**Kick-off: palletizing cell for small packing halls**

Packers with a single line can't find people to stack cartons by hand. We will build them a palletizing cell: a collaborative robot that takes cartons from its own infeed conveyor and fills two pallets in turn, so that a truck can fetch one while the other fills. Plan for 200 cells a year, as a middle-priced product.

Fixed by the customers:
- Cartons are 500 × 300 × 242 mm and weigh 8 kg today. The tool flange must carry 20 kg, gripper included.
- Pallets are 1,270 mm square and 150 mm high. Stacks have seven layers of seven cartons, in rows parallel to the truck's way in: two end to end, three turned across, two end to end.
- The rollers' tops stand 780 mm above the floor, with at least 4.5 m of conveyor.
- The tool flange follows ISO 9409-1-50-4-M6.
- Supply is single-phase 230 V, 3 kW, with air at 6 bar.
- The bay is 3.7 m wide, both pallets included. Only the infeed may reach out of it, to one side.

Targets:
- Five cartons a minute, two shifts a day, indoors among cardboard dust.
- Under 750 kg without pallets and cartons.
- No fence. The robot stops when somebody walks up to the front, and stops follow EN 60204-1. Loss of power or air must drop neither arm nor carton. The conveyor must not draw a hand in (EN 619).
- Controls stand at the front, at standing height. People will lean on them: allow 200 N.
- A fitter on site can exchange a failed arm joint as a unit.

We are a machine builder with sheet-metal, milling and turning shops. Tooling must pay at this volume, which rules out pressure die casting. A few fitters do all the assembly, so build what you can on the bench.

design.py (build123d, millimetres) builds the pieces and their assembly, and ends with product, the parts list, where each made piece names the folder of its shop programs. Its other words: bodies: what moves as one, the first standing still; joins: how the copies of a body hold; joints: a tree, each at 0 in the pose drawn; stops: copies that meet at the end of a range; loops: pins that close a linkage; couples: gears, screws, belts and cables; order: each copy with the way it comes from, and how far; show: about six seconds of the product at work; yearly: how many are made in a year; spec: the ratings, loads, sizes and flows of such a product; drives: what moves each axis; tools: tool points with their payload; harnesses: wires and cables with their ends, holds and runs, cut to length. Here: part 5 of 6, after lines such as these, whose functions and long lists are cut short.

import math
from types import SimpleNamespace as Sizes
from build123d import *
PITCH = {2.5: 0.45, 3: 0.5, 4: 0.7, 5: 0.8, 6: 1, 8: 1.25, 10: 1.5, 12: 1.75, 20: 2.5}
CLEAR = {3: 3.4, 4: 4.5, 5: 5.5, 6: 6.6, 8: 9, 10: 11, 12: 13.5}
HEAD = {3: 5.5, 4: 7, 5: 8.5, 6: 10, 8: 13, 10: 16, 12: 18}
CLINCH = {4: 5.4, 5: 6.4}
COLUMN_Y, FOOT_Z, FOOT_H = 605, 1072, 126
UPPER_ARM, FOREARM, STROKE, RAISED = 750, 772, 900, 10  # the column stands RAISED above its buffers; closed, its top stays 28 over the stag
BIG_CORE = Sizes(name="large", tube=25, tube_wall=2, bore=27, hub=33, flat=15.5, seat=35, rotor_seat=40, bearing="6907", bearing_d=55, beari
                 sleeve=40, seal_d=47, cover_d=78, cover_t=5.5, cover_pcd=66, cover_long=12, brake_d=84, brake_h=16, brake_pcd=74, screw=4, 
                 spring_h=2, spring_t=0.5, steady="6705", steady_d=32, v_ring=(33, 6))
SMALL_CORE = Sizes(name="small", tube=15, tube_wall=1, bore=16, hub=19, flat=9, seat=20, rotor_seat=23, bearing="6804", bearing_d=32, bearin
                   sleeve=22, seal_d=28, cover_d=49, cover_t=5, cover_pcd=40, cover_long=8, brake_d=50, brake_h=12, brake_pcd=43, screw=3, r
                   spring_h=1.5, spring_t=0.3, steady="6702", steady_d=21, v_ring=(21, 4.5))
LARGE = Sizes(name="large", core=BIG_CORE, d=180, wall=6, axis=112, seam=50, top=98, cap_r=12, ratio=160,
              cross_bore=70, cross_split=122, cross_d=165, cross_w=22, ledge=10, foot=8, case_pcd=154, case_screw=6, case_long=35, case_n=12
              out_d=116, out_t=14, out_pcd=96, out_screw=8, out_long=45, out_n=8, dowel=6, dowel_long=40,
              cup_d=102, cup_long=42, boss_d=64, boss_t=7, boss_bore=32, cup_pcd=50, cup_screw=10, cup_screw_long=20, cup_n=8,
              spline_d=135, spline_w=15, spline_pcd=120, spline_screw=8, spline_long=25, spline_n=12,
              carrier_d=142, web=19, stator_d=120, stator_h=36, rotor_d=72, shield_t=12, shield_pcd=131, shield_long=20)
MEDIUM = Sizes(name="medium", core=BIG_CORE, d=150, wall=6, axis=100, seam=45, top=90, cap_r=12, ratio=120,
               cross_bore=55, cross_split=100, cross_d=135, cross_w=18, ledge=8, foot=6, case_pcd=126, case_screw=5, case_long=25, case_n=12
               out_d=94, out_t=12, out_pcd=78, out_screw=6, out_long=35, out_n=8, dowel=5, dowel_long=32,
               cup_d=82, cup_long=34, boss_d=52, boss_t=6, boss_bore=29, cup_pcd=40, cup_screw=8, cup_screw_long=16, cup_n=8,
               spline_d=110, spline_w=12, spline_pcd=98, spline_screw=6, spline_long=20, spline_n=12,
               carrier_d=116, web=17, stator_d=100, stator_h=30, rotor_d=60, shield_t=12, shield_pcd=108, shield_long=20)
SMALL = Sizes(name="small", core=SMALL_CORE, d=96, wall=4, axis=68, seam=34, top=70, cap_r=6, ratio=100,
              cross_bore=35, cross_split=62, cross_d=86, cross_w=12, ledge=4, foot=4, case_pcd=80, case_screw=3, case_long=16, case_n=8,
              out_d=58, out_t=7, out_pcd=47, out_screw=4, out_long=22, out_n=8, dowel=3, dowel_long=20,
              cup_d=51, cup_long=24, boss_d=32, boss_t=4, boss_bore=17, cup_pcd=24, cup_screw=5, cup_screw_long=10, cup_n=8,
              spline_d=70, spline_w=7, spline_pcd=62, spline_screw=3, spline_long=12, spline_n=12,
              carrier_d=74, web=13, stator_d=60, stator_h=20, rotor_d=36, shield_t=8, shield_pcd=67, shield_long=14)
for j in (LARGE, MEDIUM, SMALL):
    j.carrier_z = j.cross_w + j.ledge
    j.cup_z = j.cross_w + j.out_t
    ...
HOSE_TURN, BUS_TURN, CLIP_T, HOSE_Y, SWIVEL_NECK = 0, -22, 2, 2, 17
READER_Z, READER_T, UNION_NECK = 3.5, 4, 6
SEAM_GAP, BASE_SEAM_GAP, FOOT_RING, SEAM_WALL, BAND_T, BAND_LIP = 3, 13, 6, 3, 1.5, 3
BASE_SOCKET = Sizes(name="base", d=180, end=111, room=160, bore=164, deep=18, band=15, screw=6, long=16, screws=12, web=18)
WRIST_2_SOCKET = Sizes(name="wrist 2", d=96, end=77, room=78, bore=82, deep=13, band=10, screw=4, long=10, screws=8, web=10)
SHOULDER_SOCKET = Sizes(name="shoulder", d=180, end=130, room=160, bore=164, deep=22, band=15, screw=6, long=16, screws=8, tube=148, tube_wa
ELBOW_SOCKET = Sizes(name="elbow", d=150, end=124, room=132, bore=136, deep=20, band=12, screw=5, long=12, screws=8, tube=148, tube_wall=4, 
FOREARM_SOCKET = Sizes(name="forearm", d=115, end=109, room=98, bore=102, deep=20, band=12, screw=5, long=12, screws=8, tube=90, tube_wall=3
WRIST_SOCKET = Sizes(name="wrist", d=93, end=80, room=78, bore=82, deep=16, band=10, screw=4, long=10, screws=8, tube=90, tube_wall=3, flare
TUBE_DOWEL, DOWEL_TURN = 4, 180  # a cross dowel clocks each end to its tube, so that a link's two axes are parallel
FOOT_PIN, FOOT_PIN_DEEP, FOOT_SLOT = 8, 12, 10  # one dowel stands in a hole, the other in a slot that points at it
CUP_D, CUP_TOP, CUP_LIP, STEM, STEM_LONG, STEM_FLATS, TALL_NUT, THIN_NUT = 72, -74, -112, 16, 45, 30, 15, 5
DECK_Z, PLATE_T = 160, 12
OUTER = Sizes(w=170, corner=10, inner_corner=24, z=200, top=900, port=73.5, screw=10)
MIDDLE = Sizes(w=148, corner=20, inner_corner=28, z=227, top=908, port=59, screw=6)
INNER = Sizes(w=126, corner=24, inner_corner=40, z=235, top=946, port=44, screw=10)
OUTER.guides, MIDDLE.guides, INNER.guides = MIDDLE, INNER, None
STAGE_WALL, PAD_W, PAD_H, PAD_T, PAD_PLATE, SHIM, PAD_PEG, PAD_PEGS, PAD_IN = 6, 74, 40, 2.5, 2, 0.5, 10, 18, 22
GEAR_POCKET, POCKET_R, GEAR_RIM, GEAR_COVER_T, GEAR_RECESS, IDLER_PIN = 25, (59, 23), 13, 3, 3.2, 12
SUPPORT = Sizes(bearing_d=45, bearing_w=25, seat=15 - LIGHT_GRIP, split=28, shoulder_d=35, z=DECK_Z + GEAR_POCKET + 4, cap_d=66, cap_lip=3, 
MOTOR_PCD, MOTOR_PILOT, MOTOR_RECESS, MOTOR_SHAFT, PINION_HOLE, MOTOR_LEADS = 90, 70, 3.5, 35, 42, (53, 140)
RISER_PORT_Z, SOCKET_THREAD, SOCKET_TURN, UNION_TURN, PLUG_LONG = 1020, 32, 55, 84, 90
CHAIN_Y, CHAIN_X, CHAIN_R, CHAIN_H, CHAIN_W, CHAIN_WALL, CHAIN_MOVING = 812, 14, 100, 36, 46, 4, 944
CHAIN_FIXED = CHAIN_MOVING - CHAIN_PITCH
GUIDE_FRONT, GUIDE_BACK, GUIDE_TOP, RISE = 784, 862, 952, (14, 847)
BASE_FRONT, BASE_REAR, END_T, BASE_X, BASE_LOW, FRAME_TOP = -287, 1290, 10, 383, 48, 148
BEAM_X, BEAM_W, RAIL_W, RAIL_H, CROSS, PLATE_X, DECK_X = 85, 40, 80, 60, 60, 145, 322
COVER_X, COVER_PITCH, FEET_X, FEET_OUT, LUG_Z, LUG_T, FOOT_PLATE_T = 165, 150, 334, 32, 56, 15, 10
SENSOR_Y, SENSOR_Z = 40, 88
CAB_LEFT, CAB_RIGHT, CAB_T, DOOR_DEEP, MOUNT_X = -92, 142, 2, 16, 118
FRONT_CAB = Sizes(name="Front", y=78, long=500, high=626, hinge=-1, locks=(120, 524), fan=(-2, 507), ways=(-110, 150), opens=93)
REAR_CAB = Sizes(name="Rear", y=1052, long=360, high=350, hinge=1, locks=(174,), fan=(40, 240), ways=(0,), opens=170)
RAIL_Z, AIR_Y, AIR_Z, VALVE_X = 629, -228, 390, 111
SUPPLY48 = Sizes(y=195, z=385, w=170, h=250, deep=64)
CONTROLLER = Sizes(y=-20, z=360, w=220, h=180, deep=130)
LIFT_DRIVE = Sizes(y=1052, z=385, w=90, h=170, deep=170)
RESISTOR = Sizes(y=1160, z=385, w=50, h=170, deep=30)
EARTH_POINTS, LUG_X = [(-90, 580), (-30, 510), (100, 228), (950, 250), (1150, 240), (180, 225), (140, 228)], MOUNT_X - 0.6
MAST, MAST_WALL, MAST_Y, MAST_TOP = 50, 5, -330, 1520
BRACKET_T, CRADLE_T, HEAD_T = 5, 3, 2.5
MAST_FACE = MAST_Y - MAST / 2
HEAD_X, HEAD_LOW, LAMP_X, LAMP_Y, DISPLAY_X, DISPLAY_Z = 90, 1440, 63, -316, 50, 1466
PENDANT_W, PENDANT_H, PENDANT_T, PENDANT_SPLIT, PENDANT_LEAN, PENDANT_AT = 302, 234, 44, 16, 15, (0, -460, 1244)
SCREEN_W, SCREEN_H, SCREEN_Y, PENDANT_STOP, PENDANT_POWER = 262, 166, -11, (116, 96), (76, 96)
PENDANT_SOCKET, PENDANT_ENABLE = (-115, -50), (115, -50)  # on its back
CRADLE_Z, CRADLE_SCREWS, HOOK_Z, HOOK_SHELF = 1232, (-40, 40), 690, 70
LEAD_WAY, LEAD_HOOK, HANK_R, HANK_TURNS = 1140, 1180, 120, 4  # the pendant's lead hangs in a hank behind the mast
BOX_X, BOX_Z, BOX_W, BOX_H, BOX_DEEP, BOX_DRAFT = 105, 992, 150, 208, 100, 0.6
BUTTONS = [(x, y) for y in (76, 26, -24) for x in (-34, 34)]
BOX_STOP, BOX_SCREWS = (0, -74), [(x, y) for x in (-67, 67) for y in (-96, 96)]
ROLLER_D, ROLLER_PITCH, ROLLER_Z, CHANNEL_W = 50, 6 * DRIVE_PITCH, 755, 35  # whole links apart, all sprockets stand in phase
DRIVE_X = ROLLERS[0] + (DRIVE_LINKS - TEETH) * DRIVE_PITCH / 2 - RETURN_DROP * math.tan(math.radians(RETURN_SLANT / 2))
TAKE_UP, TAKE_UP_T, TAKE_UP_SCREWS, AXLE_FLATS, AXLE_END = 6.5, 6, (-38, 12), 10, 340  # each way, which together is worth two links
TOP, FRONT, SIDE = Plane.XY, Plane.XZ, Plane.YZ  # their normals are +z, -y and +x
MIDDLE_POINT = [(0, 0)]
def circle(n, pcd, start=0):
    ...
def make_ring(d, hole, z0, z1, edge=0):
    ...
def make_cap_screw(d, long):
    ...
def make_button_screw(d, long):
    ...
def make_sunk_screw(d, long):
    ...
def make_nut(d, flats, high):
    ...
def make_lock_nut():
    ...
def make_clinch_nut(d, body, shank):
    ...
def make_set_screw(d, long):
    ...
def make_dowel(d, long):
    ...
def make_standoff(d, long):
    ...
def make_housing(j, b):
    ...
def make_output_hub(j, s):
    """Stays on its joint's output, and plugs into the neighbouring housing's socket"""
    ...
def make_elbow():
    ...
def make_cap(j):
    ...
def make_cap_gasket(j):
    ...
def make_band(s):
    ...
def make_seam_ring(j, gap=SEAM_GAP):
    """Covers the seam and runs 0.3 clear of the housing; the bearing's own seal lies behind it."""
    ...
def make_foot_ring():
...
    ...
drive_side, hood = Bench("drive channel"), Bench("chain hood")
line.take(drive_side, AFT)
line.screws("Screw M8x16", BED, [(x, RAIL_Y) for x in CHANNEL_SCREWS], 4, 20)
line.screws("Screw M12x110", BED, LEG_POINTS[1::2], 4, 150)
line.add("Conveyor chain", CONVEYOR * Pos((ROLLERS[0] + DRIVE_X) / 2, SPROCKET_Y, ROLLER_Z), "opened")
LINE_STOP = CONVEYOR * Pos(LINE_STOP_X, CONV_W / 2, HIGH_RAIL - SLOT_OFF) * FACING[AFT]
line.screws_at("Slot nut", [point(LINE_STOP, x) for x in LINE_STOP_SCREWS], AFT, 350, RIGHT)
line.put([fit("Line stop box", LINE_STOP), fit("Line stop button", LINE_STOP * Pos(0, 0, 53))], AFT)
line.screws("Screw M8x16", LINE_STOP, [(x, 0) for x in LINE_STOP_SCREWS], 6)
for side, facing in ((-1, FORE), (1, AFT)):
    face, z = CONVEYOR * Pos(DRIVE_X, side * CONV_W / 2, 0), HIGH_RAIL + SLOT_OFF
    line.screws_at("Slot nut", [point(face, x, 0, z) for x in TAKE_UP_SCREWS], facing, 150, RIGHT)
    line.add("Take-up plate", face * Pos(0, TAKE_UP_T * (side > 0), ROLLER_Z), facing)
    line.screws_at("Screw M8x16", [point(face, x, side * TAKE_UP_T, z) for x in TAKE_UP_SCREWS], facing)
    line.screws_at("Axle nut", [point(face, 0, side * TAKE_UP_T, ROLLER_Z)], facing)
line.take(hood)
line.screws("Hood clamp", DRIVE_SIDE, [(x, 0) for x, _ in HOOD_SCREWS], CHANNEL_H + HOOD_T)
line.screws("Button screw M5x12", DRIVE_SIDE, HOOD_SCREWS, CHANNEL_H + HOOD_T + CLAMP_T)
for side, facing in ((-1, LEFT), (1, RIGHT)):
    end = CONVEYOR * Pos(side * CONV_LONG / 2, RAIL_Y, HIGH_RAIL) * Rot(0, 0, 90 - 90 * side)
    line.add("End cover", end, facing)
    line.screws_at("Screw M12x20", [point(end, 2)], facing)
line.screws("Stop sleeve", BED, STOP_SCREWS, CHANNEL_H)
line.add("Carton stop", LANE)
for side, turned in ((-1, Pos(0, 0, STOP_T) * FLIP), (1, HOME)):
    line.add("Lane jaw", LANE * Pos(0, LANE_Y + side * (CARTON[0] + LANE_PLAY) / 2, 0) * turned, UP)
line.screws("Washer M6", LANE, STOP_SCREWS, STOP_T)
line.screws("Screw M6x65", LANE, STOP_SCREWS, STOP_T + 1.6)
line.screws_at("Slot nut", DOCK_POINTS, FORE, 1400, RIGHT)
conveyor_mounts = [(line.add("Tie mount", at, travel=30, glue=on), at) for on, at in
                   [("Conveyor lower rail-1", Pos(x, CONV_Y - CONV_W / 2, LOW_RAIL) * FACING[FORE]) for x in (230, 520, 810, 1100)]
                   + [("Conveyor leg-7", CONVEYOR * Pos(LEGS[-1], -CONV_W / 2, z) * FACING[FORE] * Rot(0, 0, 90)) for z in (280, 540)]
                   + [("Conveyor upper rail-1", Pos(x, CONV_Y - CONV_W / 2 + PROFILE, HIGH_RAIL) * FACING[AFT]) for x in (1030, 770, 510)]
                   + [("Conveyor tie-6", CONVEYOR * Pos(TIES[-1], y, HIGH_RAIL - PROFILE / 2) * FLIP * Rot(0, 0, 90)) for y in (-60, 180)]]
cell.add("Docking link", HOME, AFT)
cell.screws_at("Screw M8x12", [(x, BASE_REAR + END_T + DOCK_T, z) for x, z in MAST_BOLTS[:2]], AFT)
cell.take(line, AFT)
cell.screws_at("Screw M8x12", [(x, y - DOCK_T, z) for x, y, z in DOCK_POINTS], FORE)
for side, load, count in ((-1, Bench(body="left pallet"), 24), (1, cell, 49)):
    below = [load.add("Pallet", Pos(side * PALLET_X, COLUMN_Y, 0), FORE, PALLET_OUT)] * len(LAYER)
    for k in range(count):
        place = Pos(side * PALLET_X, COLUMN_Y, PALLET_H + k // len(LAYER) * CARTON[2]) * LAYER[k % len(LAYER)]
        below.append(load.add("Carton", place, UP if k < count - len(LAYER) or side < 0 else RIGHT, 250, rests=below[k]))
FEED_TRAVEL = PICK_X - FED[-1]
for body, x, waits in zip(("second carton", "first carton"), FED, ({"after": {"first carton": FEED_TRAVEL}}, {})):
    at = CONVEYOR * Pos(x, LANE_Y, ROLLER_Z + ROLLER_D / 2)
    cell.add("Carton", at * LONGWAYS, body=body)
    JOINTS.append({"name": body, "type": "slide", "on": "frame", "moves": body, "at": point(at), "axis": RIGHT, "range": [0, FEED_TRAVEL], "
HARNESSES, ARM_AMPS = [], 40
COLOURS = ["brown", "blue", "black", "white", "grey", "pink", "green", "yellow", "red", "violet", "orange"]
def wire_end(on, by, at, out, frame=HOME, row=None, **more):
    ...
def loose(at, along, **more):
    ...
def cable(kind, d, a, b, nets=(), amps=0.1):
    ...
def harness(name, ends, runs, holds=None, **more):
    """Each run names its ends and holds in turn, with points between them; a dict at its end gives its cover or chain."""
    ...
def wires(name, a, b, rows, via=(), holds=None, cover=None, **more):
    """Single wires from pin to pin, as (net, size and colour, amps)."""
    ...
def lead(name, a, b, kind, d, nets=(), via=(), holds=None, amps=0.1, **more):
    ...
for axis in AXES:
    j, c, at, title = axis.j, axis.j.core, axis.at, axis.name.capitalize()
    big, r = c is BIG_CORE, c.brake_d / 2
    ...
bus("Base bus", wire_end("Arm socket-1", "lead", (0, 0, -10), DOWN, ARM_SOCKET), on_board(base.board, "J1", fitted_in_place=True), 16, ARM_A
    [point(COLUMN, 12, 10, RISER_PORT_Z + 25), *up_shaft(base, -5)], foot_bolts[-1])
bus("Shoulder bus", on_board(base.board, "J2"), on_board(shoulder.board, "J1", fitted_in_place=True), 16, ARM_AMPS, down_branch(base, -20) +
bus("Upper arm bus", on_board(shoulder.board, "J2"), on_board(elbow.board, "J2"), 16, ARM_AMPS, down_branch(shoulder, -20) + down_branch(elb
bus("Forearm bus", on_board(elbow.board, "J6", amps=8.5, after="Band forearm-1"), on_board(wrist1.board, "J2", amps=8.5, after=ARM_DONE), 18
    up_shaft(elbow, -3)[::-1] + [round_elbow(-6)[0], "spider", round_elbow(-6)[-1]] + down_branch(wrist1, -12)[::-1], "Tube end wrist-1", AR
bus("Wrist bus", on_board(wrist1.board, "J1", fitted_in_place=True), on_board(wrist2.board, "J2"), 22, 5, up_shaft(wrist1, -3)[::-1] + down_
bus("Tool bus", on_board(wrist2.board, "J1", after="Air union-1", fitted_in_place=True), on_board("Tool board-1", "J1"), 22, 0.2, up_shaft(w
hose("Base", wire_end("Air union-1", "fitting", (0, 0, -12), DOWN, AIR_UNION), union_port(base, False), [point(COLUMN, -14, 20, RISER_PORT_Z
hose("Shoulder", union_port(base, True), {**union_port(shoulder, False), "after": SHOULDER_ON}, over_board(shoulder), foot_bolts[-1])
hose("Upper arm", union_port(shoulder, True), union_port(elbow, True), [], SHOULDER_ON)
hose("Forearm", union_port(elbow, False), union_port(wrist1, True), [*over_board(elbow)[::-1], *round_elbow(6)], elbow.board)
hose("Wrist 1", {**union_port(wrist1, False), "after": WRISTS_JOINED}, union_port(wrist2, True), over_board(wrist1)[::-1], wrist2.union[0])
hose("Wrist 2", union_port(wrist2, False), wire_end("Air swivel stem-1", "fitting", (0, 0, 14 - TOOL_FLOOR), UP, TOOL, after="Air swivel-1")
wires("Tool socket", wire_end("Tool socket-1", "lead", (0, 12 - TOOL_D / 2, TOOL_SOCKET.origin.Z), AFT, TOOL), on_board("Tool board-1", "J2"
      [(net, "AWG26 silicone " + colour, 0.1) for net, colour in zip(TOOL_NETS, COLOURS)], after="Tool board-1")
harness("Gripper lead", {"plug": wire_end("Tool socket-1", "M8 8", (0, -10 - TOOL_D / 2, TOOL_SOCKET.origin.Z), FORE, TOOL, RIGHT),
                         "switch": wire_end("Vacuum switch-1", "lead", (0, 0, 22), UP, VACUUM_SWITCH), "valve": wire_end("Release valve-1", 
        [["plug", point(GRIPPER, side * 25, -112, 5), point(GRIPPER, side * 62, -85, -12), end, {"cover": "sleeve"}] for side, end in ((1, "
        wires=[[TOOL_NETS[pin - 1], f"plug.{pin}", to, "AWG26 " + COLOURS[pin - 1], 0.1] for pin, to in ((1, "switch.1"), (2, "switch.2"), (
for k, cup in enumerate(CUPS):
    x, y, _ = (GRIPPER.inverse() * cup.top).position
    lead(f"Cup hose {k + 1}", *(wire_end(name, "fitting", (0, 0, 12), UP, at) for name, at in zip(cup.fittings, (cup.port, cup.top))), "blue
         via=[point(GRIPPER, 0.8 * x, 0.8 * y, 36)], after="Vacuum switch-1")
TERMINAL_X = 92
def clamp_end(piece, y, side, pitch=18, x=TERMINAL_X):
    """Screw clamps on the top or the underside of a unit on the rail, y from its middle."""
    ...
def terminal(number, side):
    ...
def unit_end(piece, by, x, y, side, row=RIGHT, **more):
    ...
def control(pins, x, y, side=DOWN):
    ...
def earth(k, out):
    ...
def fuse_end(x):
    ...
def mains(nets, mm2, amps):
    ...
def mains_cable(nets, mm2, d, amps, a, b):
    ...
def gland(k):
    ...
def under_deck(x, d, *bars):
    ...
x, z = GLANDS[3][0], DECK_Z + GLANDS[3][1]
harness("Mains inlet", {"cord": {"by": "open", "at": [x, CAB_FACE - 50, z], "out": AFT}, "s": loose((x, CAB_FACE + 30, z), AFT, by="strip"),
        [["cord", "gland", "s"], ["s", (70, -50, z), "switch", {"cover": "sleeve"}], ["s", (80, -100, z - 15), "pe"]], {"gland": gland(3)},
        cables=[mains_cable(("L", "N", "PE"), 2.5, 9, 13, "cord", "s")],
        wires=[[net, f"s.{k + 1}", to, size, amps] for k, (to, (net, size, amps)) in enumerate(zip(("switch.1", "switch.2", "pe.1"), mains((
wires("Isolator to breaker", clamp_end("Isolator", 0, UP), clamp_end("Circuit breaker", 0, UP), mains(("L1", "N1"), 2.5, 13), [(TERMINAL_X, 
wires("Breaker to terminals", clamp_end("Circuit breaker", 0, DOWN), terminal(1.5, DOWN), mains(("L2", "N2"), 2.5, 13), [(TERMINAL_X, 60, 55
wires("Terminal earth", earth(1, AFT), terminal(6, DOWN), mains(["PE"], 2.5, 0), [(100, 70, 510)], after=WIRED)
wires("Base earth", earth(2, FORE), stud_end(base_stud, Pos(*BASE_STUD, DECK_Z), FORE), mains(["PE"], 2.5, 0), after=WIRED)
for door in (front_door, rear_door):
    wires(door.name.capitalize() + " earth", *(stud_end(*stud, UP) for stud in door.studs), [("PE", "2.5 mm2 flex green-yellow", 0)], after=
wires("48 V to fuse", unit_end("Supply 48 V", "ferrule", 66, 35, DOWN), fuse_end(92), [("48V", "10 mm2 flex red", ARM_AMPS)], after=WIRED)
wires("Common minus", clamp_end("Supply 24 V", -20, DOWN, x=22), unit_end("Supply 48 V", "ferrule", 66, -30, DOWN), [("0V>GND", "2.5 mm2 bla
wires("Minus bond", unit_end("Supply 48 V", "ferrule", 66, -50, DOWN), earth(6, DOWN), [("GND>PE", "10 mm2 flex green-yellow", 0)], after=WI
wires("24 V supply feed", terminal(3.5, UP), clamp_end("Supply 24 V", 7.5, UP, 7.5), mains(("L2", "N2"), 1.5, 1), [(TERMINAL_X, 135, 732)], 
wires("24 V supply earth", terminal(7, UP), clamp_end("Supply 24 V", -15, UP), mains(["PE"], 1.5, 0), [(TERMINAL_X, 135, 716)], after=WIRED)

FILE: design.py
wires("Contactor feed", terminal(1.5, UP), clamp_end("Safety contactor", 0, UP), mains(("L2", "N2"), 2.5, 12), [(TERMINAL_X, 110, 750), (TERMINAL_X, 210, 750)], after=WIRED)
wires("48 V supply feed", clamp_end("Safety contactor", -18, DOWN), unit_end("Supply 48 V", "ferrule", TERMINAL_X, 5, UP, AFT, pitch=10), mains(("L3", "N3"), 2.5, 8), after=WIRED)
wires("48 V supply earth", terminal(10, DOWN), unit_end("Supply 48 V", "ferrule", TERMINAL_X, -20, UP), mains(["PE"], 2.5, 0), after=WIRED)
ties = under_deck(-45, 7.5, 2, 3, 4)
FEED = mains(("L3", "N3", "PE"), 1.5, 6)
harness("Lift drive feed", {"switched": clamp_end("Safety contactor", 18, DOWN), "pe": terminal(8, DOWN), "s": loose((30, 245, 490), UP, by="strip"), "r": loose((-22, 1078, 205), UP, by="strip"),
                            "drive": unit_end("Lift drive", "pluggable 5.08 2", -30, 25, DOWN), "plate": earth(4, FORE)},
        [["r", (-22, 1072, DECK_Z), *list(ties)[::-1], (-20, 245, DECK_Z), "s"], ["s", "switched"], ["s", (50, 200, 535), (80, 130, 545), "pe"], ["r", "drive"], ["r", (20, 1105, 240), (90, 1105, 240), "plate"]], ties,
        cables=[mains_cable(("L3", "N3", "PE"), 1.5, 7.5, 6, "r", "s")], after=WIRED,
        wires=[[net, f"{strip}.{k + 1}", to, size, amps] for strip, pins in (("s", ("switched.1", "switched.2", "pe.1")), ("r", ("drive.1", "drive.2", "plate.1")))
               for k, (to, (net, size, amps)) in enumerate(zip(pins, FEED))])

# 24 V and signals in the front cabinet
wires("Controller supply", clamp_end("Supply 24 V", 0, DOWN, 7.5, 22), unit_end("Robot controller", "pluggable 5.08 2", 15, 95, UP), [("24V", "1.5 mm2 red", 10), ("0V", "1.5 mm2 black", 10)], after=WIRED)
wires("Contactor coils", clamp_end("Safety contactor", -10, DOWN, 6, 40), control(6, 48, 70, UP),
      [(net, "0.5 mm2 " + colour, 2.1 if "24V" in net else 0.2) for net, colour in zip(("COIL_A", "0V", "COIL_B", "FEEDBACK", "24V", "ROLLER_24V"), COLOURS)],
      [(38, 180, 515), (42, 90, 500)], cover="spiral", after=WIRED)  # its third pole feeds the motor roller's output
lead("Front fan", wire_end("Filter fan-1", "lead", (FRONT_CAB.fan[0] - 52, CAB_FACE + 45, DECK_Z + FRONT_CAB.fan[1] - 52), AFT), control(2, 0, 0, UP), "2x0.25 cable", 3.5, ("24V", "0V"), amps=0.2, after=WIRED)
lead("Network", wire_end("Data socket-1", "RJ45", (DATA_SOCKET[0], CAB_FACE + 12, DECK_Z + DATA_SOCKET[1]), AFT, row=RIGHT), unit_end("Robot controller", "RJ45", 0, -50, UP), "Cat6", 5.5, after=WIRED)
lead("Pressure switch", wire_end("Pressure switch-1", "lead", (-59, -45, 0), RIGHT, AIR), control(3, -2, -90, UP), "3x0.5 cable", 6, ("24V", "0V", "AIR_OK"),
     [(-15, -275, 440), "gland"], {"gland": gland(0)}, after=WIRED)
lead("Valve", wire_end("Solenoid valve-1", "lead", (VALVE_X, CAB_FACE - 40, AIR_Z + 36), UP), control(3, 38, -90, UP), "3x0.5 cable", 6, ("SUCK", "0V", "RELEASE"),
     [(75, -240, 485), "gland"], {"gland": gland(2)}, after=WIRED)
lead("Valve hose", wire_end("Air elbow-2", "fitting", (MIST_X + 45, 0, -26), DOWN, AIR), wire_end(valve_fittings[0], "fitting", (0, 0, 12), UP, VALVE_PORTS[0]), "black PU hose 6x4", 6, via=[(60, -205, 290)], after=WIRED)
for side, hand in ((-1, "Left"), (1, "Right")):
    lead(hand + " pallet sensor", wire_end(f"Pallet sensor-{1 + (side > 0)}", "lead", (side * (BASE_X - RAIL_W - 8), SENSOR_Y, SENSOR_Z), (-side, 0, 0)), control(3, 18 + 21 * side, -8), "3x0.25 cable", 4,
         ("24V", "0V", "PALLET_" + hand.upper()), [(side * BEAM_X, SENSOR_Y, SENSOR_Z), (side * 38, 0, 110), (side * 30, -28, DECK_Z)], after="Pallet sensor-2")

# Through the chain to the arm
ties = {**under_deck(45, 6, 0, 1, 2), **under_deck(15, 17, 2), **under_deck(15, 19, 3)}
rise = {f"guide {k + 1}": loose((RISE[0], GUIDE_BACK - 13, z), UP, tie="Chain guide-1") for k, z in enumerate(GUIDE_TIES)}
BUS_CORES = [("+48V", "fuse", "red", ARM_AMPS), ("GND", "power", "black", ARM_AMPS), ("PE", "pe", "green-yellow", 0)]
CHAIN_LOW = min(joint["at"][2] for joint in CHAIN_JOINTS)
harness("Arm cable", {"power": unit_end("Supply 48 V", "ferrule", 66, 10, DOWN), "fuse": fuse_end(106), "pe": earth(5, AFT), "can": wire_end("Robot controller-1", "pluggable 3.81 2", (14, CONTROLLER.y + CONTROLLER.w / 2, 290), AFT, row=UP),
                      "valve": wire_end(valve_fittings[1], "fitting", (0, 0, 12), UP, VALVE_PORTS[1]),
                      "arm": wire_end("Arm socket-1", "M40", (0, 0, PLUG_LONG), UP, ARM_SOCKET, drawn="Arm plug-1", fitted_in_place=True), "air": wire_end("Air union-1", "fitting", (0, 0, 16), UP, AIR_UNION)},
        [["s", "power"], ["s", (60, 260, 205), (100, 290, 215), "fuse"], ["s", "can"], ["s", (70, 235, 220), "pe"], ["s", (14, 270, 100), *list(ties)[3:]], ["valve", (90, -235, 230), (*AIR_HOLE, DECK_Z), *list(ties)[:3], list(ties)[4]],
         [list(ties)[4], (14, 790, 100), (*RISE, DECK_Z), *rise, (-36, 832, 950), "fixed"], ["fixed", (CHAIN_X, CHAIN_Y, CHAIN_LOW), "moving", {"chain": True, "in": "Chain link-1"}],
         ["moving", "arm"], ["moving", (60, 795, 1020), "air"]],
        {**ties, **rise, "s": loose((14, 222, 170), UP), "fixed": loose((CHAIN_X - CHAIN_R, CHAIN_Y, CHAIN_FIXED - 3), DOWN, by="Chain fixed end-1"), "moving": loose((CHAIN_X + CHAIN_R, CHAIN_Y, CHAIN_MOVING - 3), DOWN, by="Chain end-1")},
        cables=[*({"kind": "1x10 single-core chain cable", "d": 7.5, "from": "arm", "to": to, "cores": [[net, str(k + 1), "1", colour, amps]]} for k, (net, to, colour, amps) in enumerate(BUS_CORES)),
                {"kind": "2x0.5 twisted-pair chain cable", "d": 5, "from": "arm", "to": "can", "cores": [["CANH", "4", "1", "yellow", 0.05], ["CANL", "5", "2", "green", 0.05]]},
                cable("black PU hose 6x4", 6, "valve", "air")], after=WIRED)

# Rear cabinet, lift motor and conveyor
ties = under_deck(-15, 13, 1, 2, 3, 4)
mounts = {f"mount {k + 1}": loose(point(at, z=9.5), way(at, RIGHT), tie=name) for k, (name, at) in enumerate(conveyor_mounts)}
harness("Rear signals", {"lift": control(8, 8, 12), "air": control(2, 0, 30), "feed": control(4, 0, 48), "report": control(3, 0, 66), "drive": unit_end("Lift drive", "pluggable 3.81 8", -28, -20, DOWN),
                         "fan": wire_end("Filter fan-2", "lead", (REAR_CAB.fan[0] - 52, REAR_CAB.y + REAR_CAB.long / 2 - 45, DECK_Z + REAR_CAB.fan[1] - 52), FORE),
                         "roller": wire_end("Motor roller axle-1", "lead", (DRIVE_X, -AXLE_END, ROLLER_Z), FORE, CONVEYOR),
                         "sensor": wire_end("Carton sensor-1", "lead", (0, 0, -40), DOWN, CARTON_SENSOR),
                         "safety": control(4, 0, 84), "stop": wire_end("Line stop box-1", "lead", (0, 34, 20), AFT, LINE_STOP)},
        [["lift", "front"], ["air", "front"], ["feed", "front"], ["report", "front"], ["safety", "front"], ["front", *ties, "rear"], ["rear", "drive"], ["rear", (-55, 1070, 235), (-30, 1135, 300), "fan"],
         [list(ties)[-1], (0, BASE_REAR, 90), (30, 1560, 100), *list(mounts)[:6], point(CONVEYOR, DRIVE_X + 10, -AXLE_END - 35, ROLLER_Z - 45), "roller"],
         ["mount 6", (1200, 1690, 580), (1100, 1790, 580), *list(mounts)[6:9], (460, 1795, 605), "sensor"],
         ["mount 6", (1205, 1685, 570), (1165, 1800, 565), *list(mounts)[9:], (1085, 2335, 550), "stop"]],
        {**ties, **mounts, "front": loose((-12, -5, 170), DOWN), "rear": loose((-18, 1030, 175), UP)},
        cables=[cable("8x0.25 twisted-pair cable", 6.5, "lift", "drive", ("24V", "0V", "LIFT_CANH", "LIFT_CANL", "STO_A", "STO_A_RETURN", "STO_B", "STO_B_RETURN"), 0.8),
                cable("2x0.25 cable", 3.5, "air", "fan", ("24V", "0V"), 0.2), cable("4x0.5 cable", 5, "feed", "roller", ("ROLLER_24V", "0V", "RUN", "ROLLER_FAULT"), 2.1),
                cable("3x0.25 cable", 4, "report", "sensor", ("24V", "0V", "CARTON")), cable("4x0.25 cable", 4.5, "safety", "stop", ("STOP_5A", "STOP_5B", "STOP_6A", "STOP_6B"))], after=WIRED)
ties = under_deck(45, 11, 4)
x, y = MOTOR_LEADS[0], MOTOR_LEADS[1] + COLUMN_Y
harness("Lift motor", {"power": wire_end("Lift motor-1", "lead", (x, y - 5, MOTOR.position.Z + 110), DOWN), "encoder": wire_end("Lift motor-1", "lead", (x, y + 5, MOTOR.position.Z + 110), DOWN),
                       "output": unit_end("Lift drive", "pluggable 5.08 6", 28, 22, DOWN), "feedback": unit_end("Lift drive", "pluggable 3.81 4", 25, -15, DOWN)},
        [["power", "sole"], ["encoder", "sole"], ["sole", (x, y, FRAME_TOP), (x, y + 55, 96), *ties, "floor"], ["floor", "output"], ["floor", "feedback"]],
        {**ties, "sole": loose((x, y, MOTOR.position.Z + 20), DOWN), "floor": loose((22, REAR_CAB.y, 180), UP)},
        cables=[cable("6x0.75 screened cable", 8, "power", "output", ("LIFT_U", "LIFT_V", "LIFT_W", "PE", "LIFT_BRAKE", "0V"), 5), cable("4x0.25 screened cable", 5, "encoder", "feedback", ("5V", "0V", "DATA+", "DATA-"))], after=WIRED)
HARNESSES[-1]["cables"][0]["cores"][3][3:] = ["green-yellow", 0]
wires("Brake resistor", unit_end("Brake resistor", "lead", 102, 0, UP), unit_end("Lift drive", "pluggable 5.08 2", 100, 28, UP), [("DC+", "1.5 mm2 silicone white", 2), ("CHOPPER", "1.5 mm2 silicone white", 2)], after=WIRED)
wires("Rear earth", earth(3, AFT), unit_end("Lift drive", "ferrule", 95, -30, DOWN), mains(["PE"], 2.5, 0), after=WIRED)

# Up the mast
BOX_NETS = [f"BUTTON_{k + 1}{side}" for k in range(6) for side in "AB"] + ["STOP_1A", "STOP_1B", "STOP_2A", "STOP_2B"]
PENDANT_PARTS = {"stop": ["STOP_3A", "STOP_3B", "STOP_4A", "STOP_4B"], "enable": ["ENABLE_1A", "ENABLE_1B", "ENABLE_2A", "ENABLE_2B"], "power": ["POWER_A", "POWER_B"],
                 "panel": ["24V", "0V", "TX+", "TX-", "RX+", "RX-"]}
PENDANT_NETS = sum(PENDANT_PARTS.values(), [])
HANK = {f"turn {k + 1}": loose((0, MAST_Y + MAST / 2 + 4.3 + 7.7 * (HANK_TURNS - 1 - k), LEAD_HOOK + HOOK_SHELF + 4), LEFT, by="tape", on="Cable hook-2") for k in range(HANK_TURNS)}  # hook-and-loop tape
HANK_WAY = [station for name, turn in HANK.items() for station in (*[(x, turn["at"][1] + 4, turn["at"][2] - HANK_R + z) for x, z in circle(6, 2 * HANK_R, 90)[1:]], name)]
HEAD_NETS = [net for hand in ("LEFT", "RIGHT") for net in ("LAMP_" + hand, "0V", "24V", "0V", "VACUUM_" + hand)]
ends = {"box in": control(16, 22, -80), "pendant in": control(16, 22, -62), "head in": control(10, 12, -44), "scanner in": control(4, 5, -26),
        "scanner": wire_end("Safety scanner-1", "spring", (0, 22, 0), DOWN, SCANNER, RIGHT, pitch=2.5), "pendant": wire_end("Pendant socket-1", "M12 17", (*PENDANT_SOCKET, -PENDANT_T - 13), DOWN, PENDANT, RIGHT),
        "box": loose((BOX_X - 22, MAST_FACE - 16, BOX_WAY), FORE, by="strip"), "head": loose((0, MAST_Y - 16, MAST_TIE + 15), UP, by="strip")}
ties = under_deck(0, 15, 0)
holds = {**ties, "floor": loose((0, -58, 170), DOWN), "low": loose((0, MAST_Y - 4, SCANNER_WAY - 30), UP), "middle": loose((-8, MAST_Y, BOX_WAY - 45), UP), "high": loose((0, MAST_Y - 16, MAST_TIE), UP, tie="Mast-1"), **HANK,
         "gland": loose((0, MAST_Y + MAST / 2 + 12, LEAD_WAY), AFT, by=lead_gland)}
runs = [[name, "floor"] for name in list(ends)[:4]] + [
    ["floor", *ties, (0, BASE_FRONT - END_T, 108), "low", "middle", "high", "head"], ["low", (45, MAST_Y, SCANNER_WAY), "scanner"],
    ["middle", (25, MAST_Y, BOX_WAY), (62, MAST_Y + 4, BOX_WAY), "box"], ["middle", (0, MAST_Y - 14, LEAD_WAY - 40), "gland"],
    ["gland", (30, MAST_Y + 110, LEAD_WAY), *HANK_WAY[4:], (PENDANT_SOCKET[0], MAST_Y + 20, LEAD_HOOK - 10), "pendant"]]
rows = []
for k, (name, (x, y)) in enumerate(zip(box_buttons + ["Emergency stop-1"], BUTTONS + [BOX_STOP])):
    ends[f"key {k + 1}"] = wire_end(name, "ferrule", (x - math.copysign(8, x), y, -36) if x else (x, y + 7, -35), (-math.copysign(1, x), 0, 0) if x else AFT, BOX, AFT if x else RIGHT, pitch=3.5)
    runs.append(["box", f"key {k + 1}"])
    rows += [[BOX_NETS[2 * k + n], f"box.{2 * k + n + 1}", f"key {k + 1}.{n + 1}", "0.25 mm2 " + COLOURS[(2 * k + n) % len(COLOURS)], 0.1] for n in range(2 if x else 4)]
for k, side in enumerate((-1, 1)):
    ends[f"lamp {k + 1}"] = wire_end(f"Dome lamp-{k + 1}", "spring", (side * LAMP_X, LAMP_Y, MAST_TOP + HEAD_T - 12), DOWN, row=AFT, pitch=4)
    ends[f"display {k + 1}"] = wire_end(f"Pressure display-{k + 1}", "spring", (side * DISPLAY_X, MAST_FACE + 14, DISPLAY_Z - 15.4), DOWN, row=RIGHT, pitch=3)
    holds[f"hole {k + 1}"] = loose((side * 30, MAST_Y, HEAD_WAY), (side, 0, 0))
    runs += [["head", f"hole {k + 1}"], [f"hole {k + 1}", f"lamp {k + 1}", {"cover": "grey sleeve"}], [f"hole {k + 1}", f"display {k + 1}", {"cover": "grey sleeve"}]]
    rows += [[HEAD_NETS[5 * k + n], f"head.{5 * k + n + 1}", f"lamp {k + 1}.{n + 1}" if n < 2 else f"display {k + 1}.{n - 1}", "0.25 mm2 " + COLOURS[5 * k + n], 0.1] for n in range(5)]
harness("Mast", ends, runs, holds, wires=rows, after=WIRED,
        cables=[cable("16x0.25 cable", 7.5, "box in", "box", BOX_NETS), cable("16x0.14 twisted-pair cable", 7.5, "pendant in", "pendant", PENDANT_NETS, 0.5),
                cable("10x0.25 cable", 6.5, "head in", "head", HEAD_NETS), cable("4x0.25 cable", 4.5, "scanner in", "scanner", ("24V", "0V", "OSSD_1", "OSSD_2"), 0.3)])
harness("Pendant", {"socket": wire_end("Pendant socket-1", "lead", (*PENDANT_SOCKET, 9 - PENDANT_T), UP, PENDANT), "panel": wire_end("Touch panel-1", "JST PH 6", (-20, -65, -15), DOWN, PENDANT, RIGHT),
                    "stop": wire_end("Pendant stop-1", "solder", (*PENDANT_STOP, -21), DOWN, PENDANT, RIGHT, pitch=3), "power": wire_end("Power button-1", "solder", (*PENDANT_POWER, -22), DOWN, PENDANT, RIGHT, pitch=3),
                    "enable": wire_end("Enabling switch-1", "solder", (*PENDANT_ENABLE, 12 - PENDANT_T), UP, PENDANT, RIGHT, pitch=3)},
        [["socket", "fork"]] + [["fork", *(point(PENDANT, x, y, -28) for x, y in via), part, {"cover": "twisted"}]
                                for part, via in zip(PENDANT_PARTS, ([(30, 10), (105, 80)], [(20, -35), (100, -48)], [(0, 35), (65, 82)], []))], {"fork": loose(point(PENDANT, -75, -40, -28), way(PENDANT, RIGHT))},
        wires=[[net, f"socket.{PENDANT_NETS.index(net) + 1}", f"{part}.{k + 1}", "AWG26 PTFE " + COLOURS[k], 0.5] for part, nets in PENDANT_PARTS.items() for k, net in enumerate(nets)], after="Power button-1")


# ---------------------------------------------------------------- the product

SHOWN_AXES = ("lift", "base", "shoulder", "elbow", "wrist 1", "wrist 2")
AT_PICK, AT_STACK = (-68.54, -89.28, 52.25, -37.03, -14.46), (37.45, -74.7, -0.12, -74.82, -30.45)
CYCLE = [(1.2, (150, *AT_PICK)), (0.6, (0, *AT_PICK)), (1.6, (400, *AT_PICK)),  # pick at the conveyor's stop
         (1, (560, *AT_STACK)), (1, (300, *AT_STACK)), (1, (560, *AT_STACK)),  # set down in the left pallet's fourth layer
         (2.2, (0,) * 6)]


def show(step=0.2):
    """One cycle, while the conveyor brings the next carton."""
    poses = [CYCLE[-1][1]]
    for seconds, goal in CYCLE:
        start, count = poses[-1], round(seconds / step)
        poses += [[a + (b - a) * (k + 1) / count for a, b in zip(start, goal)] for k in range(count)]
    moves = []
    for n, pose in enumerate(poses[1:], 1):
        fed = FEED_TRAVEL * n / (len(poses) - 1)
        links = {joint["name"]: bend - drawn for k, (joint, bend, drawn) in enumerate(zip(CHAIN_JOINTS, chain_bends(pose[0]), chain_bends(0))) if k not in (0, 17)}
        moves.append({"move": {**dict(zip(SHOWN_AXES, pose)), "infeed": math.degrees(2 * fed / ROLLER_D), "first carton": fed, "second carton": fed, **links}, "seconds": step, "steady": True})
    return moves


def male(d, z0, z1, pitch=None):
    return {"male": True, "d": d, "pitch": pitch or PITCH[d], "from": [0, 0, z0], "to": [0, 0, z1]}


def female(d, z0, z1, at=MIDDLE_POINT, plane=TOP, pitch=None):
    return [{"male": False, "d": d, "pitch": pitch or PITCH[d], "from": point(plane.location, x, y, z0), "to": point(plane.location, x, y, z1)} for x, y in at]


def made(folder, material, finish, **more):
    return {"folder": folder, "material": material, "finish": finish, **more}


def bought(what, finish, grams, **more):
    return {"bought": what, "finish": finish, "grams": grams, **more}

def copies(piece, shape):
    return [place * shape for place in PLACES[piece]]


ALU, CAST, PROFILE_ALU, STEEL, SHEET, SHAFT = "aluminium 6061-T6", "aluminium A356", "aluminium 6063-T6", "mild steel S235", "steel DC01", "alloy steel 42CrMo4"
WHITE, GREY, YELLOW, SILVER, BLUE, BLACK = "#f1f2f5 paint", "#767c86 paint", "#e8dc22 paint", "aluminium", "#1d3c9e plastic", "black plastic"
LIFT_SCREW = "telescopic ball screw 25x8 and 40x8, 900 stroke, with inner spline shaft, thrust bearing and thrust tube"
SCREW_BEARING = "two-way axial angular-contact ball bearing ZKLN1545 2RS, 15x45x25"
LIFT_MOTOR = "AC servo motor 230 V 1000 W, 3.2 N m, 80 mm flange, with shaft seal, 24 V brake of 4 N m and absolute encoder"
IDLER_GEAR = "spur gear with ball bearing, module 1.5, 42 teeth, hardened"
ROLLER = "conveyor roller 50 x 590 with bearings, sprocket and sprung axle"
MOTOR_ROLLER = "geared drum motor 50 x 590 with sprocket, 24 V 50 W, 3 N m, M12 axle with flats"
STOP_STATION = "emergency stop button 40 mm, 2 NC, in a box with lugs and a lead"
ENERGY_CHAIN = "closed energy chain 28 x 38, R100, end links with M5 inserts"

if __name__ == "__main__":
    assembly = Compound(children=[
        *copies("Centre plate", make_centre_plate()),  # Centre plate
        *copies("Centre beam", make_centre_beam()),  # Centre beam
        *copies("Tie bar", make_tie_bar()),  # Tie bar
        *copies("Cross member", make_cross_member()),  # Cross member
        *copies("Deck ledge", make_deck_ledge()),  # Deck ledge
        *copies("Left rail", make_side_rail(-1)),  # Left rail
        *copies("Guide strip", make_guide_strip()),  # Guide strip
        *copies("Right rail", make_side_rail(1)),  # Right rail
        *copies("End plate", make_end_plate()),  # End plate
        *copies("Foot lug", make_foot_lug(LUG_T, 22, 6)),  # Foot lug
        *copies("Chain guide", make_chain_guide()),  # Chain guide
        *copies("Earth stud", make_earth_stud()),  # Earth stud
        *copies("Foot plate", make_foot_lug(FOOT_PLATE_T, 20, CLEAR[6])),  # Foot plate
        *copies("Screw M6x20", make_cap_screw(6, 20)),  # Screw M6x20
        *copies("Levelling foot", make_levelling_foot()),  # Levelling foot
        *copies("Foot nut", make_nut(20, 30, 18)),  # Foot nut
        *copies("Pallet sensor", make_screw_in(18, 40, 24, 17, 8)),  # Pallet sensor
        *copies("Deck cover", make_deck_cover()),  # Deck cover
        *copies("Button screw M5x10", make_button_screw(5, 10)),  # Button screw M5x10
        *copies("Floor bracket", make_floor_bracket()),  # Floor bracket
        *copies("Screw M8x18", make_cap_screw(8, 18)),  # Screw M8x18
        *copies("Column sole", make_column_sole()),  # Column sole
        *copies("Screw support", make_bearing_ring(SUPPORT, True)),  # Screw support
        *copies("Screw support ring", make_bearing_ring(SUPPORT, False)),  # Screw support ring
        *copies("Support cap", make_support_cap()),  # Support cap
        *copies("Screw M5x20", make_cap_screw(5, 20)),  # Screw M5x20
        *copies("Buffer", make_buffer()),  # Buffer
        *copies("Dowel 12x30", make_dowel(IDLER_PIN, 30)),  # Dowel 12x30
        *copies("Inner stage", make_stage(INNER)),  # Inner stage
        *copies("Pad shim", make_pad_backing(SHIM)),  # Pad shim
        *copies("Pad plate", make_pad_backing(PAD_PLATE)),  # Pad plate
        *copies("Pad adjuster", make_pad_adjuster()),  # Pad adjuster
        *copies("Grease nipple", make_grease_nipple()),  # Grease nipple
        *copies("Slide pad", make_slide_pad()),  # Slide pad
        *copies("Middle stage", make_stage(MIDDLE)),  # Middle stage
        *copies("Outer stage", make_stage(OUTER)),  # Outer stage
        *copies("Middle ball nut", make_middle_ball_nut()),  # Middle ball nut
        *copies("Lower screw", make_lower_screw()),  # Lower screw
        *copies("Upper screw", make_upper_screw()),  # Upper screw
        *copies("Inner ball nut", make_inner_ball_nut()),  # Inner ball nut
        *copies("Middle plate", make_middle_plate()),  # Middle plate
        *copies("Screw M6x25", make_cap_screw(6, 25)),  # Screw M6x25
        *copies("Screw M10x50", make_cap_screw(10, 50)),  # Screw M10x50
        *copies("Outer wiper", make_wiper(OUTER)),  # Outer wiper
        *copies("Outer rim", make_stage_rim(OUTER)),  # Outer rim
        *copies("Middle wiper", make_wiper(MIDDLE)),  # Middle wiper
        *copies("Middle rim", make_stage_rim(MIDDLE)),  # Middle rim
        *copies("Sunk screw M4x12", make_sunk_screw(4, 12)),  # Sunk screw M4x12
        *copies("Screw gear", make_screw_gear()),  # Screw gear
        *copies("Thin nut M12", make_nut(12, 18, 6)),  # Thin nut M12
        *copies("Idler ring", make_idler_ring()),  # Idler ring
        *copies("Idler gear", make_idler_gear()),  # Idler gear
        *copies("Gear cover", make_gear_cover()),  # Gear cover
        *copies("Lift motor", make_lift_motor()),  # Lift motor
        *copies("Lift motor shaft", make_lift_motor_shaft()),  # Lift motor shaft
        *copies("Motor pinion", make_motor_pinion()),  # Motor pinion
        *copies("Set screw M5x6", make_set_screw(5, 6)),  # Set screw M5x6
        *copies("Screw M5x18", make_cap_screw(5, 18)),  # Screw M5x18
        *copies("Button screw M6x16", make_button_screw(6, 16)),  # Button screw M6x16
        *copies("Column top", make_column_top()),  # Column top
        *copies("Screw M10x30", make_cap_screw(10, 30)),  # Screw M10x30
        *copies("Screw M8x35", make_cap_screw(8, 35)),  # Screw M8x35
        *copies("Riser lower flange", make_riser_flange(False)),  # Riser lower flange
        *copies("Riser tube", make_riser_tube()),  # Riser tube
        *copies("Riser upper flange", make_riser_flange(True)),  # Riser upper flange
        *copies("Arm socket", make_screw_in(SOCKET_THREAD, 10, 46, 40, 20)),  # Arm socket
        *copies("Conduit holder", make_conduit_holder()),  # Conduit holder
        *copies("Button screw M5x12", make_button_screw(5, 12)),  # Button screw M5x12
        *copies("Chain fixed end", make_chain_end(-1)),  # Chain fixed end
        *copies("Button screw M5x8", make_button_screw(5, 8)),  # Button screw M5x8
        *copies("Chain link", make_chain_link()),  # Chain link
        *copies("Chain end", make_chain_end(1)),  # Chain end
        *copies("Chain bracket", make_chain_bracket()),  # Chain bracket
        *copies("Arm plug", make_arm_plug()),  # Arm plug
        *copies("Dowel 8x24", make_dowel(FOOT_PIN, 24)),  # Dowel 8x24
        *copies("Arm foot", make_arm_foot()),  # Arm foot
        *copies("Foot ring", make_foot_ring()),  # Foot ring
        *copies("Screw M10x35", make_cap_screw(10, 35)),  # Screw M10x35
        *copies("Dowel 6x40", make_dowel(6, 40)),  # Dowel 6x40
        *copies("Cross bearing inner large", make_cross_inner(LARGE)),  # Cross bearing inner large
        *copies("Cross bearing outer large", make_cross_outer(LARGE)),  # Cross bearing outer large
        *copies("Output flange large", make_output_flange(LARGE)),  # Output flange large
        *copies("Screw M8x45", make_cap_screw(8, 45)),  # Screw M8x45
        *copies("Cable tube large", make_cable_tube(LARGE)),  # Cable tube large
        *copies("Flexspline large", make_flexspline(LARGE)),  # Flexspline large
        *copies("Screw M10x20", make_cap_screw(10, 20)),  # Screw M10x20
        *copies("V-ring large", make_v_ring(BIG_CORE)),  # V-ring large
        *copies("Seam ring base", make_seam_ring(LARGE, BASE_SEAM_GAP)),  # Seam ring base
        *copies("Base housing", make_housing(LARGE, BASE_SOCKET)),  # Base housing
        *copies("Stator carrier large", make_stator_carrier(LARGE)),  # Stator carrier large
        *copies("Seal sleeve large", make_seal_sleeve(BIG_CORE)),  # Seal sleeve large
        *copies("Seal cover large", make_seal_cover(BIG_CORE)),  # Seal cover large
        *copies("Lip seal large", make_lip_seal(BIG_CORE)),  # Lip seal large
        *copies("Bearing 6907 outer", make_bearing_ring(BIG_CORE, True)),  # Bearing 6907 outer
        *copies("Bearing 6907 inner", make_bearing_ring(BIG_CORE, False)),  # Bearing 6907 inner
        *copies("Stator large", make_stator(LARGE)),  # Stator large
        *copies("Rotor shaft large", make_rotor_shaft(LARGE)),  # Rotor shaft large
        *copies("Rotor large", make_rotor(LARGE)),  # Rotor large
        *copies("Wave spring large", make_wave_spring(BIG_CORE)),  # Wave spring large
        *copies("End shield large", make_end_shield(LARGE)),  # End shield large
        *copies("Screw M4x20", make_cap_screw(4, 20)),  # Screw M4x20
        *copies("Wave generator large", make_wave_generator(LARGE)),  # Wave generator large
        *copies("Circular spline large", make_circular_spline(LARGE)),  # Circular spline large
        *copies("Screw M8x25", make_cap_screw(8, 25)),  # Screw M8x25
        *copies("Brake large", make_brake_body(BIG_CORE)),  # Brake large
        *copies("Brake disc large", make_brake_disc(BIG_CORE)),  # Brake disc large
        *copies("Rotor encoder ring large", make_ring(BIG_CORE.ring_d, BIG_CORE.hub, 0, READER_Z - 1)),  # Rotor encoder ring large
        *copies("Encoder reader large", make_encoder_reader(BIG_CORE)),  # Encoder reader large
        *copies("Screw M4x35", make_cap_screw(4, 35)),  # Screw M4x35
        *copies("Screw M6x35", make_cap_screw(6, 35)),  # Screw M6x35
        *copies("Bearing 6705 outer", make_steady_ring(BIG_CORE, True)),  # Bearing 6705 outer
        *copies("Bearing 6705 inner", make_steady_ring(BIG_CORE, False)),  # Bearing 6705 inner
        *copies("Cable clip large", make_cable_clip(LARGE)),  # Cable clip large
        *copies("Swivel elbow", make_hose_elbow(SWIVEL_NECK)),  # Swivel elbow
        *copies("Swivel elbow stem", make_swivel_stem()),  # Swivel elbow stem
        *copies("Output encoder ring large", make_output_ring(BIG_CORE)),  # Output encoder ring large
        *copies("Set screw M2.5x6", make_set_screw(2.5, 6)),  # Set screw M2.5x6
        *copies("Standoff M4x30", make_standoff(4, 30)),  # Standoff M4x30
        *copies("Drive board large", make_drive_board(BIG_CORE.board)),  # Drive board large
        *copies("Standoff M4x15", make_standoff(4, 15)),  # Standoff M4x15
        *copies("Output hub large", make_output_hub(LARGE, BASE_SOCKET)),  # Output hub large
        *copies("Seam ring large", make_seam_ring(LARGE)),  # Seam ring large
        *copies("Shoulder housing", make_housing(LARGE, SHOULDER_SOCKET)),  # Shoulder housing
        *copies("Hose elbow", make_hose_elbow(UNION_NECK)),  # Hose elbow
        *copies("Hose guide large", make_hose_guide(BIG_CORE)),  # Hose guide large
        *copies("Forearm elbow", make_elbow()),  # Forearm elbow
        *copies("Dowel 5x32", make_dowel(5, 32)),  # Dowel 5x32
        *copies("Cross bearing inner medium", make_cross_inner(MEDIUM)),  # Cross bearing inner medium
        *copies("Cross bearing outer medium", make_cross_outer(MEDIUM)),  # Cross bearing outer medium
        *copies("Output flange medium", make_output_flange(MEDIUM)),  # Output flange medium
        *copies("Cable tube medium", make_cable_tube(MEDIUM)),  # Cable tube medium
        *copies("Flexspline medium", make_flexspline(MEDIUM)),  # Flexspline medium
        *copies("Screw M8x16", make_cap_screw(8, 16)),  # Screw M8x16
        *copies("Seam ring medium", make_seam_ring(MEDIUM)),  # Seam ring medium
        *copies("Elbow housing", make_housing(MEDIUM, ELBOW_SOCKET)),  # Elbow housing
        *copies("Stator carrier medium", make_stator_carrier(MEDIUM)),  # Stator carrier medium
        *copies("Stator medium", make_stator(MEDIUM)),  # Stator medium
        *copies("Rotor shaft medium", make_rotor_shaft(MEDIUM)),  # Rotor shaft medium
        *copies("Rotor medium", make_rotor(MEDIUM)),  # Rotor medium
        *copies("End shield medium", make_end_shield(MEDIUM)),  # End shield medium
        *copies("Wave generator medium", make_wave_generator(MEDIUM)),  # Wave generator medium
        *copies("Circular spline medium", make_circular_spline(MEDIUM)),  # Circular spline medium
        *copies("Brake medium", make_brake_body(BIG_CORE)),  # Brake medium
        *copies("Brake disc medium", make_brake_disc(BIG_CORE)),  # Brake disc medium
        *copies("Screw M5x25", make_cap_screw(5, 25)),  # Screw M5x25
        *copies("Cable clip medium", make_cable_clip(MEDIUM)),  # Cable clip medium
        *copies("Tool neck", make_tool_neck()),  # Tool neck
        *copies("Dowel 3x20", make_dowel(3, 20)),  # Dowel 3x20

        *copies("Cross bearing inner small", make_cross_inner(SMALL)),  # Cross bearing inner small
        *copies("Cross bearing outer small", make_cross_outer(SMALL)),  # Cross bearing outer small
        *copies("Output flange small", make_output_flange(SMALL)),  # Output flange small
        *copies("Screw M4x22", make_cap_screw(4, 22)),  # Screw M4x22
        *copies("Cable tube small", make_cable_tube(SMALL)),  # Cable tube small
        *copies("Flexspline small", make_flexspline(SMALL)),  # Flexspline small
        *copies("Screw M5x10", make_cap_screw(5, 10)),  # Screw M5x10
        *copies("V-ring small", make_v_ring(SMALL_CORE)),  # V-ring small
        *copies("Seam ring small", make_seam_ring(SMALL)),  # Seam ring small
        *copies("Wrist 2 housing", make_housing(SMALL, WRIST_2_SOCKET)),  # Wrist 2 housing
        *copies("Stator carrier small", make_stator_carrier(SMALL)),  # Stator carrier small
        *copies("Seal sleeve small", make_seal_sleeve(SMALL_CORE)),  # Seal sleeve small
        *copies("Seal cover small", make_seal_cover(SMALL_CORE)),  # Seal cover small
        *copies("Sunk screw M3x8", make_sunk_screw(3, 8)),  # Sunk screw M3x8
        *copies("Lip seal small", make_lip_seal(SMALL_CORE)),  # Lip seal small
        *copies("Bearing 6804 outer", make_bearing_ring(SMALL_CORE, True)),  # Bearing 6804 outer
        *copies("Bearing 6804 inner", make_bearing_ring(SMALL_CORE, False)),  # Bearing 6804 inner
        *copies("Stator small", make_stator(SMALL)),  # Stator small
        *copies("Rotor shaft small", make_rotor_shaft(SMALL)),  # Rotor shaft small
        *copies("Rotor small", make_rotor(SMALL)),  # Rotor small
        *copies("Wave spring small", make_wave_spring(SMALL_CORE)),  # Wave spring small
        *copies("End shield small", make_end_shield(SMALL)),  # End shield small
        *copies("Screw M3x14", make_cap_screw(3, 14)),  # Screw M3x14
        *copies("Wave generator small", make_wave_generator(SMALL)),  # Wave generator small
        *copies("Circular spline small", make_circular_spline(SMALL)),  # Circular spline small
        *copies("Screw M3x12", make_cap_screw(3, 12)),  # Screw M3x12
        *copies("Brake small", make_brake_body(SMALL_CORE)),  # Brake small
        *copies("Brake disc small", make_brake_disc(SMALL_CORE)),  # Brake disc small
        *copies("Rotor encoder ring small", make_ring(SMALL_CORE.ring_d, SMALL_CORE.hub, 0, READER_Z - 1)),  # Rotor encoder ring small
        *copies("Encoder reader small", make_encoder_reader(SMALL_CORE)),  # Encoder reader small
        *copies("Screw M3x25", make_cap_screw(3, 25)),  # Screw M3x25
        *copies("Screw M3x16", make_cap_screw(3, 16)),  # Screw M3x16
        *copies("Bearing 6702 outer", make_steady_ring(SMALL_CORE, True)),  # Bearing 6702 outer
        *copies("Bearing 6702 inner", make_steady_ring(SMALL_CORE, False)),  # Bearing 6702 inner
        *copies("Cable clip small", make_cable_clip(SMALL)),  # Cable clip small
        *copies("Output encoder ring small", make_output_ring(SMALL_CORE)),  # Output encoder ring small
        *copies("Standoff M3x25", make_standoff(3, 25)),  # Standoff M3x25
        *copies("Drive board small", make_drive_board(SMALL_CORE.board)),  # Drive board small
        *copies("Hose guide small", make_hose_guide(SMALL_CORE)),  # Hose guide small
        *copies("Standoff M3x15", make_standoff(3, 15)),  # Standoff M3x15
        *copies("Output hub small", make_output_hub(SMALL, WRIST_2_SOCKET)),  # Output hub small
        *copies("Wrist 1 housing", make_housing(SMALL, WRIST_SOCKET)),  # Wrist 1 housing
        *copies("Upper arm tube", make_arm_tube(UPPER_ARM, SHOULDER_SOCKET, ELBOW_SOCKET)),  # Upper arm tube
        *copies("Tube end shoulder", make_tube_end(SHOULDER_SOCKET)),  # Tube end shoulder
        *copies("Tube end elbow", make_tube_end(ELBOW_SOCKET)),  # Tube end elbow
        *copies("Dowel 4x8", make_dowel(TUBE_DOWEL, 8)),  # Dowel 4x8
        *copies("Sunk screw M6x16", make_sunk_screw(6, 16)),  # Sunk screw M6x16
        *copies("Band shoulder", make_band(SHOULDER_SOCKET)),  # Band shoulder
        *copies("Band base", make_band(BASE_SOCKET)),  # Band base
        *copies("Sunk screw M5x12", make_sunk_screw(5, 12)),  # Sunk screw M5x12
        *copies("Band elbow", make_band(ELBOW_SOCKET)),  # Band elbow
        *copies("Forearm tube", make_arm_tube(FOREARM, FOREARM_SOCKET, WRIST_SOCKET)),  # Forearm tube
        *copies("Tube end forearm", make_tube_end(FOREARM_SOCKET)),  # Tube end forearm
        *copies("Cable spider", make_cable_spider()),  # Cable spider
        *copies("Tube end wrist", make_tube_end(WRIST_SOCKET)),  # Tube end wrist
        *copies("Band forearm", make_band(FOREARM_SOCKET)),  # Band forearm
        *copies("Sunk screw M4x10", make_sunk_screw(4, 10)),  # Sunk screw M4x10
        *copies("Band wrist", make_band(WRIST_SOCKET)),  # Band wrist
        *copies("Band wrist 2", make_band(WRIST_2_SOCKET)),  # Band wrist 2
        *copies("Tool flange", make_tool_flange()),  # Tool flange
        *copies("Air swivel", make_swivel_body()),  # Air swivel
        *copies("Air swivel stem", make_swivel_stem()),  # Air swivel stem
        *copies("Standoff M3x9", make_standoff(3, 9)),  # Standoff M3x9
        *copies("Tool socket", make_screw_in(8, 12, 11, 9, 10)),  # Tool socket
        *copies("Tool board", make_tool_board()),  # Tool board
        *copies("Screw M3x6", make_cap_screw(3, 6)),  # Screw M3x6
        *copies("Light ring", make_light_ring()),  # Light ring
        *copies("Screw M4x30", make_cap_screw(4, 30)),  # Screw M4x30
        *copies("Air union", make_screw_in(12, 12, 14, 12, 16, 3)),  # Air union
        *copies("Cap gasket large", make_cap_gasket(LARGE)),  # Cap gasket large
        *copies("Cap large", make_cap(LARGE)),  # Cap large
        *copies("Sealing washer M4", make_ring(HEAD[4], 4.1, 0, 0.5)),  # Sealing washer M4
        *copies("Screw M4x8", make_cap_screw(4, 8)),  # Screw M4x8
        *copies("Cap gasket medium", make_cap_gasket(MEDIUM)),  # Cap gasket medium
        *copies("Cap medium", make_cap(MEDIUM)),  # Cap medium
        *copies("Cap gasket small", make_cap_gasket(SMALL)),  # Cap gasket small
        *copies("Cap small", make_cap(SMALL)),  # Cap small
        *copies("Sealing washer M3", make_ring(HEAD[3], 3.1, 0, 0.5)),  # Sealing washer M3
        *copies("Screw M3x8", make_cap_screw(3, 8)),  # Screw M3x8
        *copies("Dowel 6x12", make_dowel(6, 12)),  # Dowel 6x12
        *copies("Gripper hub", make_gripper_hub()),  # Gripper hub
        *copies("Ejector", make_ejector()),  # Ejector
        *copies("Hub O-ring", make_o_ring()),  # Hub O-ring
        *copies("Gripper arm", make_gripper_arm()),  # Gripper arm
        *copies("Gripper link", make_gripper_link()),  # Gripper link
        *copies("Cup stem", make_cup_stem()),  # Cup stem
        *copies("Stem lock nut", make_stem_nut(THIN_NUT)),  # Stem lock nut
        *copies("Bellows cup", make_cup()),  # Bellows cup
        *copies("Stem nut", make_stem_nut(TALL_NUT)),  # Stem nut
        *copies("Push-in fitting 6", make_screw_in(5, 4, 10, 10, 12, 2.5)),  # Push-in fitting 6
        *copies("Vacuum switch", make_screw_in(5, 4, 12, 13, 22)),  # Vacuum switch
        *copies("Release valve", make_screw_in(5, 4, 12, 13, 26)),  # Release valve
        *copies("Front cabinet shell", make_cabinet_shell(FRONT_CAB)),  # Front cabinet shell
        *copies("Front door", make_door(FRONT_CAB)),  # Front door
        *copies("Clinch nut M4", make_clinch_nut(4, 7.9, CLINCH[4])),  # Clinch nut M4
        *copies("Front mounting plate", make_mounting_plate(FRONT_CAB)),  # Front mounting plate
        *copies("Clinch nut M5", make_clinch_nut(5, 8.7, CLINCH[5])),  # Clinch nut M5
        *copies("Earth nut", make_lock_nut()),  # Earth nut
        *copies("Front cabinet floor", make_cabinet_end(FRONT_CAB, False)),  # Front cabinet floor
        *copies("Front cabinet roof", make_cabinet_end(FRONT_CAB, True)),  # Front cabinet roof
        *copies("Lock lug", make_lock_lug()),  # Lock lug
        *copies("Hinge pin half", make_hinge_half(True)),  # Hinge pin half
        *copies("Hinge socket half", make_hinge_half(False)),  # Hinge socket half
        *copies("Filter fan", make_filter_fan(True)),  # Filter fan
        *copies("Button screw M6x12", make_button_screw(6, 12)),  # Button screw M6x12
        *copies("Floor grommet", make_grommet(90, CAB_T + PLATE_T, 1.5)),  # Floor grommet
        *copies("Door lock", make_door_lock()),  # Door lock
        *copies("Lock spindle", make_lock_spindle()),  # Lock spindle
        *copies("Ring nut M22", make_ring(28, 22, 0, 6)),  # Ring nut M22
        *copies("Lock cam", make_lock_cam()),  # Lock cam
        *copies("Rear cabinet shell", make_cabinet_shell(REAR_CAB)),  # Rear cabinet shell
        *copies("Rear door", make_door(REAR_CAB)),  # Rear door
        *copies("Rear mounting plate", make_mounting_plate(REAR_CAB)),  # Rear mounting plate
        *copies("Rear cabinet floor", make_cabinet_end(REAR_CAB, False)),  # Rear cabinet floor
        *copies("Rear cabinet roof", make_cabinet_end(REAR_CAB, True)),  # Rear cabinet roof
        *copies("Outlet filter", make_filter_fan(False)),  # Outlet filter
        *copies("Cabinet handle", make_handle()),  # Cabinet handle
        *copies("DIN rail", make_din_rail()),  # DIN rail
        *copies("Isolator", make_isolator()),  # Isolator
        *copies("Circuit breaker", make_rail_unit("Circuit breaker")),  # Circuit breaker
        *copies("Terminal blocks", make_terminal_blocks()),  # Terminal blocks
        *copies("Terminal bridge", make_terminal_bridge()),  # Terminal bridge
        *copies("Earth blocks", make_rail_unit("Earth blocks")),  # Earth blocks
        *copies("Supply 24 V", make_rail_unit("Supply 24 V")),  # Supply 24 V
        *copies("Safety contactor", make_rail_unit("Safety contactor")),  # Safety contactor
        *copies("Supply 48 V", make_panel_unit(SUPPLY48)),  # Supply 48 V
        *copies("Robot controller", make_panel_unit(CONTROLLER)),  # Robot controller
        *copies("Lift drive", make_panel_unit(LIFT_DRIVE)),  # Lift drive
        *copies("Brake resistor", make_panel_unit(RESISTOR)),  # Brake resistor
        *copies("Arm fuse", make_fuse_holder()),  # Arm fuse
        *copies("Earth lock washer", make_ring(10, 5.3, 0, MOUNT_X - LUG_X)),  # Earth lock washer
        *copies("Cable gland", make_screw_in(20, 9, 27, 26, 26, 6)),  # Cable gland
        *copies("Gland nut M20", make_nut(20, 26, 5)),  # Gland nut M20
        *copies("Plugged gland", make_screw_in(20, 9, 27, 26, 26)),  # Plugged gland
        *copies("Mains gland", make_screw_in(20, 9, 27, 26, 26, 9)),  # Mains gland
        *copies("Data socket", make_data_socket()),  # Data socket
        *copies("Isolator plate", make_panel_plate(66, 66, 8, 14.1)),  # Isolator plate
        *copies("Cable bobbin", make_cable_bobbin()),  # Cable bobbin
        *copies("Door knob", make_door_knob()),  # Door knob
        *copies("Mast", make_mast()),  # Mast
        *copies("Mast plate", make_mast_plate()),  # Mast plate
        *copies("Mast shoe", make_mast_shoe()),  # Mast shoe
